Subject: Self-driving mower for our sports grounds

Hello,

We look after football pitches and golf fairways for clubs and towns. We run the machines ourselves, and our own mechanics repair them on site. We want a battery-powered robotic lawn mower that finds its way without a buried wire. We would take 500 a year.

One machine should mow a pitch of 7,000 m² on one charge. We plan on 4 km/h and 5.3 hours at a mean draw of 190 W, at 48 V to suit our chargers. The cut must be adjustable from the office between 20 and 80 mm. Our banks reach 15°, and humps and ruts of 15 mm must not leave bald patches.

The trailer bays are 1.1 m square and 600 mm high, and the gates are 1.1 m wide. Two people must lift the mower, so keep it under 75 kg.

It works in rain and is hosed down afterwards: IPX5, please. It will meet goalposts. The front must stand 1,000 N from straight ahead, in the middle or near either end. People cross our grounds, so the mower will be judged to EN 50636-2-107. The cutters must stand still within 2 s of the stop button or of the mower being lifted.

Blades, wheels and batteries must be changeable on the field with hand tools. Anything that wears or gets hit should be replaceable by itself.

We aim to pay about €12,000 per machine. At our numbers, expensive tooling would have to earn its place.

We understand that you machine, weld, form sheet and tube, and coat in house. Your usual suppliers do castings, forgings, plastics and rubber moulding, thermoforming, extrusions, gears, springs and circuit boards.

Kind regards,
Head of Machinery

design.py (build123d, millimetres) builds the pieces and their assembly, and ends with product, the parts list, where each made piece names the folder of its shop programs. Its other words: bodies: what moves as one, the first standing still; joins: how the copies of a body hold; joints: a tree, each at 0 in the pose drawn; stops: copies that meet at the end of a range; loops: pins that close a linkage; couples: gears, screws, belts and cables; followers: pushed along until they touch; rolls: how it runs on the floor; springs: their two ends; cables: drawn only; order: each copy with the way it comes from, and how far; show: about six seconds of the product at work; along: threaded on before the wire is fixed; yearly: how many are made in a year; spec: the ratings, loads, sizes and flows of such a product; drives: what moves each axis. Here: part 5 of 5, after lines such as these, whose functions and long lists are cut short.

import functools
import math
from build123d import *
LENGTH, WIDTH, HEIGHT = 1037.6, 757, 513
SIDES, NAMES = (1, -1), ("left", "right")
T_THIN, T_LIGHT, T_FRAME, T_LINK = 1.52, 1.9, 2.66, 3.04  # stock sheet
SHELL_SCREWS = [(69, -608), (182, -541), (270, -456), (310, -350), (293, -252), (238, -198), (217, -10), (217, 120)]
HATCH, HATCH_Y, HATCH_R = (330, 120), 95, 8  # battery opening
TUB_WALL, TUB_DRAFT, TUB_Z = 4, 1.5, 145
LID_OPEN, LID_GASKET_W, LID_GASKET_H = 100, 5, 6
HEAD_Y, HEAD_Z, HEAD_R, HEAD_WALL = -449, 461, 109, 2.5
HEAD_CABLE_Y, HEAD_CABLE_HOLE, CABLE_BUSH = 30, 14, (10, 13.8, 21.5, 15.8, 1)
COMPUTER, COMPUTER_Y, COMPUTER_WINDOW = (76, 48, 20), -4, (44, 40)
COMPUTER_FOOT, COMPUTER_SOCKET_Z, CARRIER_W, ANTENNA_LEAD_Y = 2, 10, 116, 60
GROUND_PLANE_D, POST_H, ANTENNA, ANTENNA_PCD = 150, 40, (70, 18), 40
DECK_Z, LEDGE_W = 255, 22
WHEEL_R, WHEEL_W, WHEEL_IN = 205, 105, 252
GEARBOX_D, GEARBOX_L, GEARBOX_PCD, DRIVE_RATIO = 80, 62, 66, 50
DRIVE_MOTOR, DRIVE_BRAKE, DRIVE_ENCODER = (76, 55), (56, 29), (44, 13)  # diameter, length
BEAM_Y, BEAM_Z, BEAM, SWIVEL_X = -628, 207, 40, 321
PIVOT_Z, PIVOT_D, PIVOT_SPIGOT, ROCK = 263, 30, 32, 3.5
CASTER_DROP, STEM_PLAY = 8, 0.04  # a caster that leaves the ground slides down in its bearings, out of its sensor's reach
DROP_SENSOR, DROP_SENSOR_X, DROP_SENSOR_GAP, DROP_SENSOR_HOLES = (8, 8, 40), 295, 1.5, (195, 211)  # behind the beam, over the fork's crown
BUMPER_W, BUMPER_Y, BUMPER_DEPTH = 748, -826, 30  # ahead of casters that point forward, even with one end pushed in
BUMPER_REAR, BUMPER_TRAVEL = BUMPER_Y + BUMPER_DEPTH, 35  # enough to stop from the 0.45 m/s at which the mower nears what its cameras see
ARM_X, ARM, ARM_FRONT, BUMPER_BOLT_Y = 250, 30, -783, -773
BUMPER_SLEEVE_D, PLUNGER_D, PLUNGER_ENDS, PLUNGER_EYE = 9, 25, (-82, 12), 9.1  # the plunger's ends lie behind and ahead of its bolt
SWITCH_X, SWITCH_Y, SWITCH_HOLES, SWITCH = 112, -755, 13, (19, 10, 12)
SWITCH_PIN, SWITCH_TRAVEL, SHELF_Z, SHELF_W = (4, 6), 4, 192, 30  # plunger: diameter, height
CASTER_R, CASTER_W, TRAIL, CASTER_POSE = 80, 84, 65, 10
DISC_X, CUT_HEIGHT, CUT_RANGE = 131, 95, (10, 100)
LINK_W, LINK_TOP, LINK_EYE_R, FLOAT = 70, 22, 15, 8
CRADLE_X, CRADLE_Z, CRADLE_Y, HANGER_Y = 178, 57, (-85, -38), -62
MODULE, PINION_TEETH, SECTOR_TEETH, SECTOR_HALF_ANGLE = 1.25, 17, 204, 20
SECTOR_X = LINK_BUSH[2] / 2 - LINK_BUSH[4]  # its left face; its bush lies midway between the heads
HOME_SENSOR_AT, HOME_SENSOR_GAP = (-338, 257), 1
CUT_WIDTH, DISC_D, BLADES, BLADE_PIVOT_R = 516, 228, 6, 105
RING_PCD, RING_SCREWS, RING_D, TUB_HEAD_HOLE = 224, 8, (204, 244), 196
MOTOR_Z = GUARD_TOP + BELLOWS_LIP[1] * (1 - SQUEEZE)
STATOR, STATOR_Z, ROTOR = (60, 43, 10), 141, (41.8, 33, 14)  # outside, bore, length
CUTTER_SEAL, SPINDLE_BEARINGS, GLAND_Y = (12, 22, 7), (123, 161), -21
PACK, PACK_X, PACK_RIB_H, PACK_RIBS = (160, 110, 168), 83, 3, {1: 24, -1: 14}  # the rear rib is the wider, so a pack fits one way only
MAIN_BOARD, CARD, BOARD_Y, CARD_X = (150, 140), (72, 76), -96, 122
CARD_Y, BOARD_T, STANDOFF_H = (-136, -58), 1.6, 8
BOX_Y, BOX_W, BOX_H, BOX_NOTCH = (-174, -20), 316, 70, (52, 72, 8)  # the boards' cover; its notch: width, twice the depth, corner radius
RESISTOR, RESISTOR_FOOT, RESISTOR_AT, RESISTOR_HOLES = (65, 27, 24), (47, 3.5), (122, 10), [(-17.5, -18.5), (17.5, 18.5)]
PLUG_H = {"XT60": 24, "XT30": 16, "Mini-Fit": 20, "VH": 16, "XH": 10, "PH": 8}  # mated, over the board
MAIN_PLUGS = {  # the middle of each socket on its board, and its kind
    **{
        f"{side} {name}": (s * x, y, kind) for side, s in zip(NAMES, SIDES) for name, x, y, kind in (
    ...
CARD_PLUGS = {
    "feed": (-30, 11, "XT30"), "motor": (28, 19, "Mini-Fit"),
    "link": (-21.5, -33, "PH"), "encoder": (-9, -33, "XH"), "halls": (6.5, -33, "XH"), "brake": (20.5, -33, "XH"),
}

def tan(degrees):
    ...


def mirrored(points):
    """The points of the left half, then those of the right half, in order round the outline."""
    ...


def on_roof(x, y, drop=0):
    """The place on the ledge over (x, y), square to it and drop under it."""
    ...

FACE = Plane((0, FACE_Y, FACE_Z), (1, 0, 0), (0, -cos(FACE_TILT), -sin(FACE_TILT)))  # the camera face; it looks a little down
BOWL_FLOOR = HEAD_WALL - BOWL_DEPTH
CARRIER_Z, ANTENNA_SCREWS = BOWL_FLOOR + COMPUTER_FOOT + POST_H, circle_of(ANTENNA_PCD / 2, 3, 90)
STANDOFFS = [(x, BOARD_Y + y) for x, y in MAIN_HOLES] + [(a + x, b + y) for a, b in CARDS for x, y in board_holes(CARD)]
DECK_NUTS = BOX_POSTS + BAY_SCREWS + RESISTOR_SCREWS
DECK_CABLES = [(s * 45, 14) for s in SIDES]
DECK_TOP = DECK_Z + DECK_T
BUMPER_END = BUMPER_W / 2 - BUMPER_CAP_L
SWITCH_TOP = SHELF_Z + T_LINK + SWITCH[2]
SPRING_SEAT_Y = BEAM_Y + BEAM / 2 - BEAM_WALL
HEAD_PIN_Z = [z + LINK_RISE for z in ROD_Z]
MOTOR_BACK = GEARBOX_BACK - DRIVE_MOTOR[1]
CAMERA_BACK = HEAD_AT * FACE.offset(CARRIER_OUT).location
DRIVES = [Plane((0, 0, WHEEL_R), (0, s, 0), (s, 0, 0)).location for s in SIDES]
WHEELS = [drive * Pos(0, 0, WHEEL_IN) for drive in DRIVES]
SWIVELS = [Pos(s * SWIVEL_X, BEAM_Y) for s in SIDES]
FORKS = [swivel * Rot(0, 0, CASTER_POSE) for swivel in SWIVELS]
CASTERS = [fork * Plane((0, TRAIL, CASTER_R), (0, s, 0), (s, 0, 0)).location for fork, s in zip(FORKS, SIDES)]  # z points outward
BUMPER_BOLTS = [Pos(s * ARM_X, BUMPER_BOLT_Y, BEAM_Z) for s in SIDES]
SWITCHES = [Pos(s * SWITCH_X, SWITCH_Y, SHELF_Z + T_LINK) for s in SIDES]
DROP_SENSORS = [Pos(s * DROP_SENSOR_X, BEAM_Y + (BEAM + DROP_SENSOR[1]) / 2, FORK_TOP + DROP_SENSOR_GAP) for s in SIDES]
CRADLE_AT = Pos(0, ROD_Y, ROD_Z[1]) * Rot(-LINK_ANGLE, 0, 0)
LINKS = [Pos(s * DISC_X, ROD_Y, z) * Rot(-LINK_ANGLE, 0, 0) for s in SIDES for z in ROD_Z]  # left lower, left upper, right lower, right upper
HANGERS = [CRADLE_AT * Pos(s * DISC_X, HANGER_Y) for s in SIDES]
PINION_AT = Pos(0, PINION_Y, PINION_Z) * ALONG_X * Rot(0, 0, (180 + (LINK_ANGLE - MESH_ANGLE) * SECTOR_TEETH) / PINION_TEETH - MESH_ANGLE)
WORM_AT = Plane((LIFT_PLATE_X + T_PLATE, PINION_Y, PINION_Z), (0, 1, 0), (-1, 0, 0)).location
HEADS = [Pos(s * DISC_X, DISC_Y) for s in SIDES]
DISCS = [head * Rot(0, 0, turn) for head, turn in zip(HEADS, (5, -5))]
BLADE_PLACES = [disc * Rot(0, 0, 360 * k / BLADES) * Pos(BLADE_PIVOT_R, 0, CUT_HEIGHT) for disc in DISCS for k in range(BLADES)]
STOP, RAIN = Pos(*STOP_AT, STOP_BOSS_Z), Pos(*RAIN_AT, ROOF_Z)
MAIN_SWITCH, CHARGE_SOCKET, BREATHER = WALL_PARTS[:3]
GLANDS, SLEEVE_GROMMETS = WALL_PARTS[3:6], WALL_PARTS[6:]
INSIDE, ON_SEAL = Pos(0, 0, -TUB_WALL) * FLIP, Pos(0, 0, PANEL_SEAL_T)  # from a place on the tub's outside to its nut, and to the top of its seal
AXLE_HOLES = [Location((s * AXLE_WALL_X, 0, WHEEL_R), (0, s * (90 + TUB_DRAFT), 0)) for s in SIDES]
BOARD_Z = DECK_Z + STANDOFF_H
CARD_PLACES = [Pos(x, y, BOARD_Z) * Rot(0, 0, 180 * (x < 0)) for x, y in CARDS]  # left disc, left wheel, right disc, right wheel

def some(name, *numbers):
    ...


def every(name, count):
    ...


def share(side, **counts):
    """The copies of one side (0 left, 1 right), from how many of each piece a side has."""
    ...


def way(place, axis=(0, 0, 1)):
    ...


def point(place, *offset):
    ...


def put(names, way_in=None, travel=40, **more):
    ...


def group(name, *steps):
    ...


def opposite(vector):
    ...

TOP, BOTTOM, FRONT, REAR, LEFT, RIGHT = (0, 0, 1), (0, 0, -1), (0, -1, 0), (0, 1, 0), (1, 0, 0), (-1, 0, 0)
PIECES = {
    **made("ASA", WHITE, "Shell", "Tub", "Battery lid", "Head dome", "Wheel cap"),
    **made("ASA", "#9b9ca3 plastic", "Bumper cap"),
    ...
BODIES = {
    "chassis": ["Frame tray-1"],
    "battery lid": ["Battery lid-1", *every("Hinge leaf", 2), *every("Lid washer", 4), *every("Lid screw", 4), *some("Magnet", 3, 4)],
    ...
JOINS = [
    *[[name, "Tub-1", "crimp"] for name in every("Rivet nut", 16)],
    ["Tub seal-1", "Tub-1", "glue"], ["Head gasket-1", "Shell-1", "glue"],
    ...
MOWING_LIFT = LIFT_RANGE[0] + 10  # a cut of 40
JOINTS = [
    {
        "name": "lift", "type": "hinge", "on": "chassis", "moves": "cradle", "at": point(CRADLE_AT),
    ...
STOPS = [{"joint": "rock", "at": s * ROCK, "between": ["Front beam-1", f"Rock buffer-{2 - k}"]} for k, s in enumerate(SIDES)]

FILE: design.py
STOPS += [{"joint": "bumper", "at": at, "between": ["Bumper sleeve-1", "Bumper arm-1"]} for at in (0, BUMPER_TRAVEL)]
COUPLES = [{"follows": "lift pinion", "drive": "lift", "ratio": SECTOR_TEETH / PINION_TEETH, "between": ["Lift pinion-1", "Lift sector-1"]}]
LOOPS, FOLLOWERS, SPRINGS = [], [], []
MOTORS = [{"joint": "lift", "by": ["Lift gearbox-1", "Lift shaft-1"], "rated": 38, "peak": 40, "speed": 4, "brake": True}]

for k, (s, side) in enumerate(zip(SIDES, NAMES)):
    n, lower, upper = k + 1, 2 * k + 1, 2 * k + 2
    BODIES |= {
        f"{side} wheel": share(
            k, Drive_wheel=1, Drive_tyre=1, Wheel_cap=1, Wheel_plate=1, Wheel_bolt=6, Wheel_hub=1,
            Hub_washer=1, Hub_bolt=1, Axle=1, Axle_spacer=1, Key=2, Axle_bearing_inner=2, Drive_output=1,
        ),
        f"{side} rotor": share(k, Drive_rotor=1),
        f"{side} swivel": share(k, Swivel_bearing_inner=2, Stem_spacer=1),
        f"{side} fork": share(
            k, Caster_fork=1, Caster_stem=1, Stem_washer=1, Stem_nut=1,
            Caster_bearing_inner=2, Caster_spacer=1, Caster_collar=2, Caster_axle=1, Caster_washer=1, Caster_nut=1,
        ),
        f"{side} caster": share(k, Caster_half=2, Tolerance_ring=2, Caster_tyre=1, Caster_bearing_outer=2),
        f"{side} switch": share(k, Switch_plunger=1),
        f"{side} pack": share(k, Battery_pack=1),
        f"{side} lower link": [f"Link-{lower}", *share(lower - 1, Link_bush=4)],
        f"{side} upper link": [f"Link-{upper}", *share(upper - 1, Link_bush=4)],
        f"{side} head": [
            f"{side.title()} guard-1",
            *share(
                k, Motor_housing=1, Motor_lid=1, Lid_seal=1, Gland=1, Cutter_stator=1, Cutter_windings=1, Lower_bearing_outer=1, Upper_bearing_outer=1,
                Spindle_seal=1, Head_cheek=2, Motor_screw=4, Head_pin=2, Pin_screw=4, Wave_washer=1, Guard_screw=4,
            ),
        ],
        f"{side} disc": share(
            k, Cutting_disc=1, Spindle=1, Cutter_rotor=1, Lower_bearing_inner=1, Upper_bearing_inner=1, Disc_hub=1,
            Hub_set_screw=1, Spindle_washer=1, Spindle_screw=1, Disc_screw=3, Blade_insert=BLADES, Blade_screw=BLADES,
        ),
    }
    JOINS += [
        *[[f"{name}-{n}", "Front beam-1", "weld"] for name in ("Swivel housing", "Gusset", "Bumper arm", "Switch shelf")],
        [f"Gusset-{n}", f"Swivel housing-{n}", "weld"], [f"Caster stem-{n}", f"Caster fork-{n}", "weld"],
        *[[name, "Bumper bar-1", "weld"] for name in share(k, Bumper_shoe=2, Switch_cam=1)],
        [f"Swivel cap-{n}", f"Swivel housing-{n}", "press"],
        [f"Drive tyre-{n}", f"Drive wheel-{n}", "glue"], [f"Wheel cap-{n}", f"Wheel plate-{n}", "snap"],
        [f"Axle seal-{n}", f"Axle housing-{n}", "press"], [f"Spindle seal-{n}", f"Motor housing-{n}", "press"],
        [f"Cutter stator-{n}", f"Motor housing-{n}", "glue"], [f"Cutter rotor-{n}", f"Spindle-{n}", "glue"],
        [f"Lower bearing inner-{n}", f"Spindle-{n}", "press"], [f"Upper bearing inner-{n}", f"Spindle-{n}", "press"],
        [f"Upper bearing outer-{n}", f"Motor lid-{n}", "press"],
        *[[name, f"Axle-{n}", "press"] for name in share(k, Axle_bearing_inner=2)],
        [f"Drive output-{n}", f"Axle-{n}", "press"],
        *[[name, f"Swivel housing-{n}", "press"] for name in share(k, Swivel_bearing_outer=2)],
        *[[f"Tolerance ring-{m}", f"{other}-{m}", "press"] for m in (lower, upper) for other in ("Caster half", "Caster bearing outer")],
        [f"Caster half-{lower}", f"Caster half-{upper}", "glue"],
        *[[name, f"Cutting disc-{n}", "press"] for name in share(k, Blade_insert=BLADES)],  # knurled, and melted in hot
    ]
    JOINTS += [
        {"name": f"{side} wheel", "type": "hinge", "on": "chassis", "moves": f"{side} wheel", "at": point(WHEELS[k], 0, 0, WHEEL_W / 2), "axis": LEFT},
        {"name": f"{side} rotor", "type": "hinge", "on": "chassis", "moves": f"{side} rotor", "at": point(DRIVES[k], 0, 0, MOTOR_BACK), "axis": LEFT},
        {"name": f"{side} swivel", "type": "hinge", "on": "beam", "moves": f"{side} swivel", "at": point(SWIVELS[k], 0, 0, BEAM_Z), "axis": TOP},
        {
            "name": f"{side} drop", "type": "slide", "on": f"{side} swivel", "moves": f"{side} fork", "at": point(SWIVELS[k], 0, 0, BEAM_Z),
            "axis": BOTTOM, "range": [0, CASTER_DROP], "holds_by": "load", "after": {"rock": -s * ROCK},
        },
        {"name": f"{side} caster", "type": "hinge", "on": f"{side} fork", "moves": f"{side} caster", "at": point(CASTERS[k]), "axis": way(FORKS[k], LEFT)},
        {
            "name": f"{side} switch", "type": "slide", "on": "beam", "moves": f"{side} switch",
            "at": point(SWITCHES[k], 0, 0, SWITCH[2]), "axis": BOTTOM, "range": [0, SWITCH_TRAVEL],
        },
        {
            "name": f"{side} pack", "type": "slide", "on": "chassis", "moves": f"{side} pack", "at": [s * PACK_X, HATCH_Y, DECK_TOP],
            "axis": TOP, "range": [0, 220], "comes_out": True, "holds_by": "hand", "after": {"lid": LID_OPEN},
        },
        {  # at any lift; over a cut of 80 the bellows end it sooner
            "name": f"{side} float", "type": "hinge", "on": "cradle", "moves": f"{side} upper link", "at": point(LINKS[upper - 1]),
            "axis": RIGHT, "range": [0, FLOAT], "after": {"lift": MOWING_LIFT, f"{NAMES[1 - k]} float": 0},
        },
        {
            "name": f"{side} head", "type": "hinge", "on": f"{side} upper link",
            "moves": f"{side} head", "at": point(HEADS[k], 0, 0, HEAD_PIN_Z[1]), "axis": RIGHT,
        },
        {"name": f"{side} lower link", "type": "hinge", "on": "chassis", "moves": f"{side} lower link", "at": point(LINKS[lower - 1]), "axis": RIGHT},
        {"name": f"{side} disc", "type": "hinge", "on": f"{side} head", "moves": f"{side} disc", "at": point(HEADS[k], 0, 0, STATOR_Z), "axis": TOP},
        *[
            {"name": f"blade {m + 1}", "type": "hinge", "on": f"{side} disc", "moves": f"blade {m + 1}", "at": point(BLADE_PLACES[m]), "axis": TOP}
            for m in range(k * BLADES, n * BLADES)
        ],
    ]
    LOOPS += [{"between": [f"{side} lower link", f"{side} head"], "at": point(HEADS[k], 0, 0, HEAD_PIN_Z[0]), "axis": RIGHT}]
    STOPS += [{"joint": f"{side} float", "at": at, "between": [f"Link-{upper}", other]} for at, other in ((0, f"Hanger nut-{n}"), (FLOAT, "Lift cradle-1"))]
    STOPS += [
        {"joint": f"{side} drop", "at": at, "between": [f"{name}-{n}", f"Swivel bearing inner-{m}"]}
        for at, name, m in ((0, "Caster stem", lower), (CASTER_DROP, "Stem washer", upper))
    ]
    STOPS += [{"joint": f"{side} pack", "at": 0, "between": [f"Battery pack-{n}", "Battery bay-1"]}]
    COUPLES += [{
        "follows": f"{side} rotor", "drive": f"{side} wheel", "ratio": DRIVE_RATIO, "between": [f"Drive rotor-{n}", f"Drive output-{n}"], "unit": True,
    }]
    FOLLOWERS += [{"joint": f"{side} switch", "between": [f"Switch plunger-{n}", f"Switch cam-{n}"], "toward": -1}]
    SPRINGS += [
        {"copy": f"Bumper spring-{n}", "from": ["beam", [s * ARM_X, SPRING_SEAT_Y, BEAM_Z]], "to": ["bumper", point(BUMPER_BOLTS[k], 0, -PLUNGER_ENDS[0], 0)]},
        {"copy": f"Float spring-{n}", "from": ["cradle", point(HANGERS[k], 0, 0, CRADLE_Z)], "to": [f"{side} upper link", point(HANGERS[k], 0, 0, LINK_TOP)]},
        {"copy": f"Bellows-{n}", "from": ["chassis", point(HEADS[k], 0, 0, TUB_Z)], "to": [f"{side} head", point(HEADS[k], 0, 0, MOTOR_Z)]},
    ]
    MOTORS += [
        {"joint": f"{side} wheel", "by": [f"Drive stator-{n}", f"Drive rotor-{n}"], "rated": 28, "peak": 70, "speed": 310, "brake": True},  # 4 km/h
        {"joint": f"{side} disc", "by": [f"Cutter stator-{n}", f"Cutter rotor-{n}"], "rated": 0.5, "peak": 1.4, "speed": 18000},
    ]


def drive_steps(k):
    """Two screws hold the unit on the frame until the axle housing's four join them."""
    parts = share(k, Drive_gearbox=1, Drive_output=1, Drive_stator=1, Drive_rotor=1, Drive_brake=1, Drive_encoder=1)
    return [put(parts, path=[[-SIDES[k] * 32, 0, 0], [0, 0, 200]]), put(share(k, Gearbox_screw=2), (SIDES[k], 0, 0), 15)]


def wheel_steps(k):
    n, out, inward, side = k + 1, (SIDES[k], 0, 0), (-SIDES[k], 0, 0), NAMES[k]
    bearing = lambda m: some("Axle bearing inner", 2 * k + m) + some("Axle bearing outer", 2 * k + m)
    return [
        group(f"{side} axle", put(f"Axle-{n}"), put(bearing(1), inward, 60), put(bearing(2), out, 110), put(f"Key-{2 * k + 1}", way(DRIVES[k], LEFT), 10)),
        group(f"{side} axle unit", put(f"Axle housing-{n}"), put(f"Axle seal-{n}", out, 15), put(f"@{side} axle", inward, 170)),
        put(f"Axle grommet-{n}", way(AXLE_HOLES[k]), 15), put(f"@{side} axle unit", out, 130),
        put(share(k, Screw_seal_ring=4, Screw_seal_lip=4), out, 60), put(share(k, Housing_screw=4), out, 90),
        put(f"Axle spacer-{n}", out, 100), put(f"Key-{2 * k + 2}", way(DRIVES[k], LEFT), 10),
        put(f"Wheel hub-{n}", out), put(f"Hub washer-{n}", out, 10), put(f"Hub bolt-{n}", out, 30),
        group(f"{side} wheel", put(f"Drive wheel-{n}"), put(f"Drive tyre-{n}", out, 115)),
        put(f"@{side} wheel", out, 110), put(f"Wheel plate-{n}", out, 30), put(share(k, Wheel_bolt=6), out, 40), put(f"Wheel cap-{n}", out, 30),
    ]


def cutting_head_steps(k):
    n, side = k + 1, NAMES[k]
    links = [
        group(
            f"link {m}", put(f"Link-{m}"), put(some("Link bush", 4 * m - 3, 4 * m - 2), LEFT, 12),
            put(some("Link bush", 4 * m - 1, 4 * m), RIGHT, 12), put(f"Head pin-{m}", LEFT, 85),
        )
        for m in (2 * k + 1, 2 * k + 2)
    ]
    return [
        *links,
        group(
            f"{side} spindle", put(f"Spindle-{n}"), put(f"Cutter rotor-{n}", TOP),
            put(share(k, Lower_bearing_inner=1, Lower_bearing_outer=1), BOTTOM), put(share(k, Upper_bearing_inner=1, Upper_bearing_outer=1), TOP, 15),
        ),
        group(f"{side} lid", put(f"Motor lid-{n}"), put(f"Lid seal-{n}", BOTTOM, 10)),
        group(
            f"{side} head", put(f"Motor housing-{n}"), put(f"Spindle seal-{n}", BOTTOM, 15), put(f"Wave washer-{n}", TOP, 50),
            put(share(k, Cutter_stator=1, Cutter_windings=1), TOP), put(f"@{side} spindle", TOP, 75),
            put(f"@{side} lid", TOP, 20), put(f"Gland-{n}", TOP, 15), put(share(k, Head_cheek=2), TOP, 30), put(share(k, Motor_screw=4), TOP, 30),
            put(f"@link {2 * k + 1}", REAR, 60), put(f"Pin screw-{4 * k + 1}", LEFT, 20), put(f"Pin screw-{4 * k + 3}", RIGHT, 20),
        ),
    ]


def disc_steps(k):
    n, side = k + 1, NAMES[k]
    return [
        put(f"Bellows-{n}", BOTTOM, 50), put(share(k, Ring_sleeve=RING_SCREWS), BOTTOM, 45), put(f"Bellows ring-{n}", BOTTOM, 50),
        put(share(k, Ring_bolt=RING_SCREWS), BOTTOM, 45), put(f"{side.title()} guard-1", BOTTOM, 25), put(share(k, Guard_screw=4), BOTTOM, 20),
        put(f"Disc hub-{n}", BOTTOM, 15), put(f"Spindle washer-{n}", BOTTOM, 10),
        put(f"Spindle screw-{n}", BOTTOM, 20), put(f"Hub set screw-{n}", way(DISCS[k], LEFT), 25),
        group(
            f"{side} disc", put(f"Cutting disc-{n}"), put(share(k, Blade_insert=BLADES), BOTTOM, 10),
            put(share(k, Blade=BLADES), BOTTOM, 10), put(share(k, Blade_screw=BLADES), BOTTOM, 15),
        ),
    ]


def caster_steps(k):
    n, side, out = k + 1, NAMES[k], way(CASTERS[k])
    bearing = lambda m: some("Caster bearing inner", 2 * k + m) + some("Caster bearing outer", 2 * k + m)
    return [
        group(
            f"{side} caster wheel", put(f"Caster tyre-{n}"), put(f"Caster half-{2 * k + 1}", out, 50), put(f"Caster half-{2 * k + 2}", opposite(out), 50),
            put(f"Tolerance ring-{2 * k + 1}", out, 12), put(f"Tolerance ring-{2 * k + 2}", opposite(out), 12),
            put(bearing(1), out, 15), put(f"Caster spacer-{n}", opposite(out), 90), put(bearing(2), opposite(out), 15),
            put(f"Caster collar-{2 * k + 1}", out, 10), put(f"Caster collar-{2 * k + 2}", opposite(out), 10),
        ),
        group(
            f"{side} caster", put(f"Caster fork-{n}"), put(f"Caster stem-{n}", BOTTOM, 100), put(f"@{side} caster wheel", BOTTOM, 120),
            put(f"Caster axle-{n}", out, 130), put(f"Caster washer-{n}", opposite(out), 30), put(f"Caster nut-{n}", opposite(out), 30),
        ),
    ]


def each(name, places, travel):
    """Copies that each go in along their own axis."""
    return [put(f"{name}-{n + 1}", way(place), travel) for n, place in enumerate(places)]


ROOF_PLACES = [on_roof(x, y) for x, y in mirrored(SHELL_SCREWS)]
FACE_OUT, CRADLE_UP, CRADLE_DOWN = way(FACE.location), way(CRADLE_AT), way(CRADLE_AT, BOTTOM)
ORDER = [
    *cutting_head_steps(0), *cutting_head_steps(1),
    group(
        "cradle", put("Lift cradle-1"), put("Lift sector-1", CRADLE_DOWN, 80), put(every("Cradle nut", 2), CRADLE_DOWN, 10),
        put(some("Cradle bush", 1, 3), LEFT, 12), put("Cradle bush-2", RIGHT, 12), put(every("Hanger bolt", 2), CRADLE_UP, 55),
        put(every("Float spring", 2), CRADLE_DOWN, 55), put("@link 2", CRADLE_DOWN, 60), put("@link 4", CRADLE_DOWN, 60), put(every("Hanger nut", 2), CRADLE_DOWN, 40),
    ),
    group(
        "deck", put("Deck-1"), put(every("Deck nut", len(DECK_NUTS)) + every("Standoff", len(STANDOFFS)), BOTTOM, 12),
        put(every("Deck grommet", 2) + every("Battery socket", 2), TOP, 20), put(every("Socket screw", 4), BOTTOM, 12),
        put(["Main board-1", *every("Driver card", 4), "Brake resistor-1"], TOP, 20), put(every("Board screw", len(STANDOFFS)) + every("Resistor screw", 2), TOP, 30),
        put(every("Cover post", 4), TOP, 15), put("Battery bay-1", TOP, 30), put(some("Cover screw", 5, 6, 7, 8), TOP, 100),
    ),
    group(
        "chassis", put("Frame tray-1"), put(every("Bulkhead", 2), FRONT, 200), put(every("Floor nut", 20) + every("Nose nut", 2), TOP, 170),
        *[put(share(k, Ledge_nut=4), path=[[0, 0, -4], [s * 30, 0, 0], [0, 0, 80]]) for k, s in enumerate(SIDES)],
        put("Spine-1", FRONT, 150), put("Front plate-1", FRONT, 20), put("Lift plate-1", TOP, 30),
        put(["Lift gearbox-1", "Lift motor-1", "Lift shaft-1"], LEFT, 30), put(every("Lift screw", 4), RIGHT, 20),
        put("Home sensor-1", LEFT, 20), put("Home sensor nut-1", LEFT, 35), *drive_steps(0), *drive_steps(1),
        put("@left head", TOP, 200), put("@right head", TOP, 200), put(every("Lower spacer", 2), TOP, 120), put("Pivot rod-1", LEFT, 370), put(some("Rod clip", 1, 2), REAR, 22),
        put("@cradle", TOP, 150), put(every("Upper spacer", 2), REAR, 40), put("Pivot rod-2", LEFT, 370), put(some("Rod clip", 3, 4), REAR, 30),
        put(some("Pin screw", 2, 6), LEFT, 20), put(some("Pin screw", 4, 8), RIGHT, 20),
        *[put(share(k, **{name: 2}), (s, 0, 0), 20) for k, s in enumerate(SIDES) for name in ("Rod washer", "Rod screw")],
        put("Lift pinion-1", RIGHT, 20), put("Pinion screw-1", way(PINION_AT, LEFT), 15),
    ),
    put("Tub-1"), *each("Rivet nut", ROOF_PLACES, 20), put(every("Sleeve grommet", 4), way(GLANDS[0]), 10), put("Drain valve-1", BOTTOM, 12),
    put("@chassis", TOP, 360), put(every("Floor screw", 4) + every("Nose bolt", 2), BOTTOM, 15),
    put("Tub seal-1", TOP, 10),
    *[group(name.lower(), put(f"{name}-1"), put(f"{name} seal-1", opposite(way(BREATHER)), 28)) for name in ("Breather", "Main switch", "Charge socket")],
    put("@breather", way(BREATHER), 20), put("Breather nut-1", path=[way(BREATHER, (0, 0, -12)), [0, 0, 120]]),
    put("@main switch", way(MAIN_SWITCH), 50), put("Main switch nut-1", path=[way(MAIN_SWITCH, (0, 0, -24)), [0, 0, 240]]),
    put("@charge socket", way(CHARGE_SOCKET), 30), put("Charge socket nut-1", path=[way(CHARGE_SOCKET, (0, 0, -24)), [0, 0, 240]]),
    put(some("Gland", 3, 4, 5), way(GLANDS[0]), 15), put(some("Lock nut", 2, 3, 4), opposite(way(GLANDS[0])), 20),
    put("@deck", TOP, 200), put(every("Deck screw", 8), TOP, 15),
    *wheel_steps(0), *wheel_steps(1),
    *caster_steps(0), *caster_steps(1),
    group(
        "bumper", put("Bumper bar-1"), put(every("Bumper shoe", 4) + every("Switch cam", 2), REAR, 35), put("Bumper cap-1", LEFT, 30), put("Bumper cap-2", RIGHT, 30),
        put(every("Cap bolt", 2), TOP, 55), put(every("Cap nut", 2), BOTTOM, 20),
    ),
    group(
        "beam", put("Front beam-1"), put("Swivel housing-1", LEFT, 20), put("Swivel housing-2", RIGHT, 20),
        put(every("Gusset", 2), TOP, 35), put("Pivot lug-1", TOP, 10), put("Pivot boss-1", REAR, 20),
        put(every("Bumper arm", 2) + every("Switch shelf", 2), FRONT, 10), put("Pivot bush-1", FRONT, 30), put("Pivot bush-2", REAR, 30),
        put(some("Swivel bearing inner", 1, 3) + some("Swivel bearing outer", 1, 3), BOTTOM, 20),
        put(every("Stem spacer", 2), TOP, 70), put(some("Swivel bearing inner", 2, 4) + some("Swivel bearing outer", 2, 4), TOP, 40),
        put(every("Bumper switch", 2) + every("Switch plunger", 2), TOP, 15), put(every("Switch screw", 4), TOP, 35),
        put(every("Drop sensor", 2), REAR, 10), put(every("Sensor screw", 4), REAR, 15),
        put(every("Bumper spring", 2), FRONT, 180), put(every("Spring plunger", 2), FRONT, 100), put(every("Bumper sleeve", 2), TOP, 40),
        put("@bumper", FRONT, 40), put(every("Bumper washer", 2), TOP, 10), put(every("Bumper bolt", 2), TOP, 55), put(every("Bumper nut", 2), BOTTOM, 20),
        put("@left caster", BOTTOM, 90), put("@right caster", BOTTOM, 90), put(every("Stem washer", 2), TOP, 25),
        put(every("Stem nut", 2), TOP, 25), put(every("Swivel cap", 2), TOP, 15),
    ),
    group(
        "front axle", put("Pivot bracket-1"), put(["Pivot pin-1", *every("Rock stop", 2)], FRONT, 20),
        put(every("Rock buffer", 2), BOTTOM, 25), put("@beam", FRONT, 70),
        put("Pivot washer-1", FRONT, 10), put("Pivot bolt-1", FRONT, 20), put("Centre cover-1", FRONT, 80),
    ),
    put(every("Bracket sleeve", 4), FRONT, 25), put("@front axle", FRONT, 150),
    put(every("Bracket washer", 4), FRONT, 15), put(every("Bracket bolt", 4), FRONT, 45),
    *disc_steps(0), *disc_steps(1), put("@left disc", BOTTOM, 20), put("@right disc", BOTTOM, 20), put(every("Disc screw", 6), BOTTOM, 15),
    group(
        "cameras", put("Camera carrier-1"), put(["Stereo camera-1", *every("Stereo lens", 3)], FACE_OUT, 15),
        put(["Colour camera-1", "Colour lens-1"], FACE_OUT, 15),
        put(some("Module screw", 1, 2, 3, 4), opposite(FACE_OUT), 10), put("Antenna-1", TOP, 10), put(some("Module screw", 5, 6, 7), BOTTOM, 10),
    ),
    group(
        "sensor head", put("Head base-1"), put(every("Head nut", 4), TOP, 10),
        put("Heat sink-1", TOP, 20), put(every("Sink screw", 4), BOTTOM, 15), put("Head bowl-1", TOP, 15),
        put(["Stereo pane-1", "Colour pane-1"], opposite(FACE_OUT), 30), put("Cable bush-1", TOP, 30),
        put("Navigation computer-1", TOP, 50), put(every("Post", 4), TOP, 20), put("@cameras", TOP, 50),
        put(every("Carrier screw", 4), TOP, 15), put("Dome seal-1", TOP, 40), put("Head dome-1", TOP, 40), put(every("Dome screw", 4), BOTTOM, 45),
    ),
    group("rain sensor", put("Rain sensor-1"), put("Rain sensor seal-1", BOTTOM, 22)),
    group(
        "top", put("Shell-1"), put(["Stop button-1", "Stop button head-1"], TOP, 45),
        put("Stop button nut-1", BOTTOM, 40), put("@rain sensor", TOP, 25), put("Lock nut-1", BOTTOM, 20),
        put("Head gasket-1", TOP, 10), put(every("Gasket washer", 4), TOP, 10), put("@sensor head", TOP, 50),
        put(every("Head washer", 4), BOTTOM, 15), put(every("Head screw", 4), BOTTOM, 20), put(["Lid gasket-1", *some("Magnet", 1, 2)], TOP, 10),
        put(every("Hinge base", 2) + every("Hinge leaf", 2), TOP, 20), put(every("Hinge screw", 4), BOTTOM, 12),
    ),
    # every lead is plugged in before the cover goes on; the shell's three plug in through its notch
    put("Electronics cover-1", TOP, 130), put(some("Cover screw", 1, 2, 3, 4), TOP, 15),
    put("@top", TOP, 240), *each("Shell screw", ROOF_PLACES, 30), put(every("Battery pack", 2), TOP, 220),
    group("lid", put("Battery lid-1"), put(some("Magnet", 3, 4), BOTTOM, 15)), put("@lid", TOP, 20),
    put(every("Lid washer", 4), TOP, 10), put(every("Lid screw", 4), TOP, 12),
]


def cable(d, *stations):
    """Stations are (x, y, z), with a direction where it isn't from the one before to the one after, and with a body where it isn't the chassis."""
    through = []
    for k, station in enumerate(stations):
        chord = Vector(stations[min(k + 1, len(stations) - 1)][:3]) - Vector(stations[max(k - 1, 0)][:3])
        heading = Vector(next((v for v in station[3:] if not isinstance(v, str)), chord)).normalized()
        through.append([next((v for v in station[3:] if isinstance(v, str)), "chassis"), [round(v, 1) for v in station[:3]], [round(v, 3) for v in heading]])
    return {"d": d, "finish": "black rubber", "through": through}


def rounded(d, *corners):
    """Stations along straight runs between corners, each of which is bent to three diameters' radius."""
    points = [Vector(p) for p in corners]
    ways = [(b - a).normalized() for a, b in zip(points, points[1:])]
    stations = [(points[0], ways[0])]
    for corner, before, after in zip(points[1:], ways, ways[1:]):
        reach = 3 * d * tan(before.get_angle(after) / 2)
        stations += [(corner - before * reach, before), (corner + after * reach, after)]
    stations += [(points[-1], ways[-1])]
    return [(*p, tuple(heading)) for k, (p, heading) in enumerate(stations) if not k or (p - stations[k - 1][0]).length > 0.5]


def lead(d, *corners):
    return cable(d, *rounded(d, *corners))


def on_beam(stations):
    return [(*station, "beam") for station in stations]

def plug(name, card=None):
    """Where a cable meets a socket of the main board, or of a driver card."""
    x, y, kind = MAIN_PLUGS[name] if card is None else CARD_PLUGS[name]
    return tuple(point(Pos(0, BOARD_Y, BOARD_Z) if card is None else CARD_PLACES[card], x, y, BOARD_T + PLUG_H[kind]))


def down_to(socket, z, *over):
    """Level at the height z over the places (x, y), then down into a socket."""
    return [*[(*at, z) for at in (*over, socket[:2])], socket]


def jumper(d, start, end):
    """A short cable that arches from one socket to another."""
    return lead(d, start, *down_to(end, max(start[2], end[2]) + 3 * d, start[:2]))


def through_deck(s, dx, dy, low, high, socket, *over):
    """Up through a grommet of the deck, dx and dy off its middle, and on under the cover to a socket."""
    x, y = DECK_CABLES[s < 0]
    return [(x + s * dx, y + dy, low), *down_to(socket, high, (x + s * dx, y + dy), *over)]


def between_rods(socket, low, high):
    """Rearward between the link rods, up ahead of the deck, and to a socket."""
    return [(socket[0], RISER_Y, low), *down_to(socket, high, (socket[0], RISER_Y))]


def through_gland(gland):
    return [point(gland, 0, 0, z) for z in (21, -30)]


def service_loop(s, start, socket):
    """Slack that lies on the cover, so that the shell can be lifted 300 mm and unplugged."""
    return [start, *down_to(socket, COVER_TOP + 13, start[:2], (s * 150, -160), (s * 115, -160), (s * 115, -35), (socket[0], -35))]


# Rails
#   48 V: two packs, 21 Ah, 25 A peak, to which the cards limit their sum. Each enters the main board through its own 25 A fuse and ideal diode, so
#     neither can charge the other. The charger feeds each through a diode, behind a 10 A fuse. The main switch carries only the converter's 2 A supply.
#   48 V drives: from that rail through four 80 V transistors, which ramp up in 0.1 s; a 15 A fuse for each driver card. A chopper holds this rail
#     under 57 V with the brake resistor.
#   The stop button has two channels, neither through software. One contact turns the drives' transistors off. The other opens the line RUN to every
#     card, which takes the supply from its gate drivers: the spring brakes close, and a 3.9 ohm brake across the windings stops a disc in 1.6 s.
#   12 V, 4 A: step-down converter on the main board, for the head, the lift and the sensors. Each card makes its own 12 V for its gate drivers.
#   5 V and 3.3 V: 0.15 A by regulators on the main board; 0.3 A by a step-down converter and a regulator on each card.
# Loads and inputs
#   packs: 2 x 2.5 mm2 each to an XT60 plug, with the thermistor's pair to a plug of its own; charger and brake resistor: 2 x 0.75 mm2
#   wheel motors (4.5 A rated, 12 A peak), their Hall sensors, brakes (0.2 A) and encoders: the rear driver cards (20 A), three cables a side
#   disc motors (3.6 A rated, 11 A peak) and their Hall sensors: the front driver cards, one cable each along the lower link
#   motor cables: 3 x 0.75 mm2 to a Mini-Fit plug; their 5 x 0.14 mm2 for the Hall sensors go on to an XH plug
#   driver cards: 48 V by 2 x 1.5 mm2 between XT30 plugs; RUN and CAN by a lead of their own
#   lift motor (1 A) and its encoder: the main board's H-bridge, which limits it to that current; one cable
#   home sensor, rain sensor, stop button, and both bumper switches in series: inputs of the main board, one cable each
#   lifting: a drop sensor at each caster, one cable each; the controller opens RUN when either loses its fork. Tilt: the main board's inertial sensor
#   navigation computer: 12 V and CAN from the main board; both cameras (USB) and the antenna (coaxial) plug into it
HEAD_FLOOR, COMPUTER_FRONT = HEAD_Z + BOWL_FLOOR, HEAD_Y + COMPUTER_Y - COMPUTER[1] / 2
SWITCH_SIDE, SWITCH_LEAD_Z = SWITCH_X - SWITCH[0] / 2, SWITCH_TOP - SWITCH[2] / 2
RISER_Y, COVER_TOP, HEAD_LEAD = -190, DECK_TOP + BOX_H + T_THIN, (0, HEAD_Y + HEAD_CABLE_Y)
LIFT_LEAD, HOME_LEAD = point(WORM_AT, -104, 0, -16.5), (SECTOR_X + HOME_SENSOR_GAP + 40, *HOME_SENSOR_AT)
CABLES = [
    cable(
        4, *on_beam([(-SWITCH_SIDE, SWITCH_Y + 2, SWITCH_LEAD_Z - 3, LEFT), (-80, -738, 194), (-76, -700, 192), (-66, -650, 178), (-68, -622, 169), (-83, -598, 190)]),
        (-86, -597, 236), (-77, -616, 292), *rounded(4, *through_gland(GLANDS[0]), (-62, -400, 222), *between_rods(plug("bumper"), 222, 296)),
    ),
    cable(4, *on_beam(rounded(4, *[
        (x, y, SWITCH_LEAD_Z + 3) for x, y in mirrored([(SWITCH_SIDE, SWITCH_Y), (85, SWITCH_Y), (70, BEAM_Y - BEAM / 2 - 3)])
    ]))),
    lead(
        7, (*HEAD_LEAD, HEAD_FLOOR + COMPUTER_SOCKET_Z), (*HEAD_LEAD, 372), (-50, -380, 376), (-50, -200, 376),
        *down_to(plug("head"), COVER_TOP + 5, (-70, -150), (-70, -60), (0, -60)),
    ),
    cable(
        2.8, (0, HEAD_Y + ANTENNA[0] / 2, HEAD_Z + CARRIER_Z + 11, REAR), (0, HEAD_Y + ANTENNA_LEAD_Y, HEAD_Z + CARRIER_Z, BOTTOM),
        (18, HEAD_Y + 42, HEAD_FLOOR + 14), (18, COMPUTER_FRONT + COMPUTER[1], HEAD_FLOOR + 12, FRONT),
    ),
    *[cable(3, (*point(CAMERA_BACK, u, -6, 0), opposite(FACE_OUT)), (x, COMPUTER_FRONT, HEAD_FLOOR + 14, REAR)) for u, x in ((-10, -10), (42, 36))],
    lead(4, *service_loop(-1, point(STOP, 0, 0, -34), plug("stop"))),
    lead(3, *service_loop(1, point(RAIN * ON_SEAL, 0, 0, -18), plug("rain"))),
    lead(4, LIFT_LEAD, (LIFT_LEAD[0], -476, LIFT_LEAD[2]), (70, -476, 290), (70, -330, 238), *between_rods(plug("lift"), 238, 296)),
    lead(3, HOME_LEAD, (58, *HOME_SENSOR_AT), (58, -290, 232), (27, -240, 232), *between_rods(plug("home"), 232, 292)),
    lead(5, point(CHARGE_SOCKET * ON_SEAL, 0, 0, -24), point(CHARGE_SOCKET, 0, 0, -55), *through_deck(1, -9, 5, 236, 300, plug("charger"))),
    lead(5, point(MAIN_SWITCH * ON_SEAL, 0, 0, -24), point(MAIN_SWITCH, 0, 0, -55), *through_deck(-1, -9, 5, 236, 300, plug("switch"), (-24, -35))),
    lead(
        5, (RESISTOR_AT[0] - RESISTOR[0] / 2, RESISTOR_AT[1], DECK_TOP + 12), (72, RESISTOR_AT[1], DECK_TOP + 12),
        *down_to(plug("resistor"), 301, (72, RESISTOR_AT[1])),
    ),
]
for k, (s, side) in enumerate(zip(SIDES, NAMES)):
    disc, wheel, link, head = 2 * k, 2 * k + 1, f"{side} lower link", f"{side} head"
    sensor_top, (outside, inside) = point(DROP_SENSORS[k], 0, 0, DROP_SENSOR[2]), through_gland(GLANDS[k + 1])
    behind_beam = [(s * x, sensor_top[1], sensor_top[2] + 9) for x in (DROP_SENSOR_X, 200)]
    CABLES += [
        lead(8, (s * PACK_X, HATCH_Y, DECK_TOP - 12), (s * PACK_X, HATCH_Y, 215), (s * 45, 70, 215), *through_deck(s, 0, 10, 221, 314, plug(f"{side} pack"))),
        jumper(3, plug(f"{side} pack"), plug(f"{side} thermistor")),
        lead(6.5, (s * 100, DRIVE_MOTOR[0] / 2, WHEEL_R), (s * 100, 62, WHEEL_R), (s * 54, 62, 232), *through_deck(s, 9, 4, 232, 318, plug("motor", wheel))),
        lead(3, (s * 50, 0, WHEEL_R + DRIVE_BRAKE[0] / 2), *through_deck(s, 5, -8, 246, 309, plug("brake", wheel), (s * 100, -8))),
        lead(3.5, (s * 26, 0, WHEEL_R + DRIVE_ENCODER[0] / 2), (s * 26, 0, 238), *through_deck(s, -7, -7, 246, 294, plug("encoder", wheel), (s * 95, -14))),
        cable(
            6.5, *[(*point(HEADS[k], 0, GLAND_Y, z), TOP, head) for z in (STATOR_Z + 16, HEAD_PIN_Z[0] + 12)],
            *[(*point(LINKS[disc], 0, y, 38), way(LINKS[disc], REAR), link) for y in (-165, -45)],
            *rounded(6.5, (s * DISC_X, RISER_Y, DECK_Z), *down_to(plug("motor", disc), 318, (s * DISC_X, RISER_Y))),
        ),
        cable(
            3, *on_beam(rounded(3, sensor_top, *behind_beam)), (s * 150, sensor_top[1] + 3, BEAM_Z - 2),
            *rounded(3, (s * 112, outside[1] - 10, outside[2]), (outside[0], outside[1] - 10, outside[2]), inside, (s * 39, -300, 222), *between_rods(plug(f"{side} drop"), 222, 292)),
        ),
    ]
    for card, name in ((disc, f"{side} disc"), (wheel, f"{side} wheel")):
        CABLES += [
            jumper(5.5, plug(name), plug("feed", card)), jumper(3, plug(f"{name} link"), plug("link", card)), jumper(3.5, plug("motor", card), plug("halls", card)),
        ]


def mowing(distance, turns, left=0, right=0):
    """Discs down and turning against each other; left and right are how far each floats over a bump."""
    return {"roll": distance, "lift": MOWING_LIFT, "left float": left, "right float": right, "left disc": 360 * turns, "right disc": -360 * turns}


product = {
    "name": "Robotic turf mower",
    "yearly": 500,
    "pieces": PIECES,
    "bodies": BODIES,
    "joins": JOINS,
    "joints": JOINTS,
    "stops": STOPS,
    "loops": LOOPS,
    "couples": COUPLES,
    "followers": FOLLOWERS,
    "springs": SPRINGS,
    "drives": MOTORS,
    "cables": CABLES,
    "rolls": {"along": FRONT, "wheels": [
        [f"{side} {joint}", f"{tyre}-{k + 1}"] for joint, tyre in (("wheel", "Drive tyre"), ("caster", "Caster tyre")) for k, side in enumerate(NAMES)
    ]},
    "order": ORDER,
    "show": [
        {"move": {**mowing(0, 1), "left swivel": -CASTER_POSE, "right swivel": -CASTER_POSE}, "seconds": 1.5},
        {"move": mowing(600, 5), "seconds": 2, "steady": True},
        {"move": mowing(750, 6, left=FLOAT), "seconds": 0.5, "steady": True},
        {"move": mowing(900, 7, right=FLOAT), "seconds": 0.5, "steady": True},
        {"move": {**mowing(1000, 8), "bumper": BUMPER_TRAVEL}, "seconds": 0.5},
        {"move": {**mowing(850, 8), "bumper": 0, "lift": 0}, "seconds": 1},
    ],
    "spec": {
        "size": [WIDTH, LENGTH, HEIGHT], "grams": 62000, "volts": 48, "watts": 190, "ip": 5, "run_hours": 5.3,  # IPX5; 1 kWh lasts 320 minutes
        "loads": [
            *[{"on": "Bumper bar-1", "newtons": 1000, "way": REAR, "at": [x, BUMPER_Y, BEAM_Z]} for x in (0, BUMPER_END)],
            {"joint": "rock", "newton_metres": 70},
        ],
    },
}
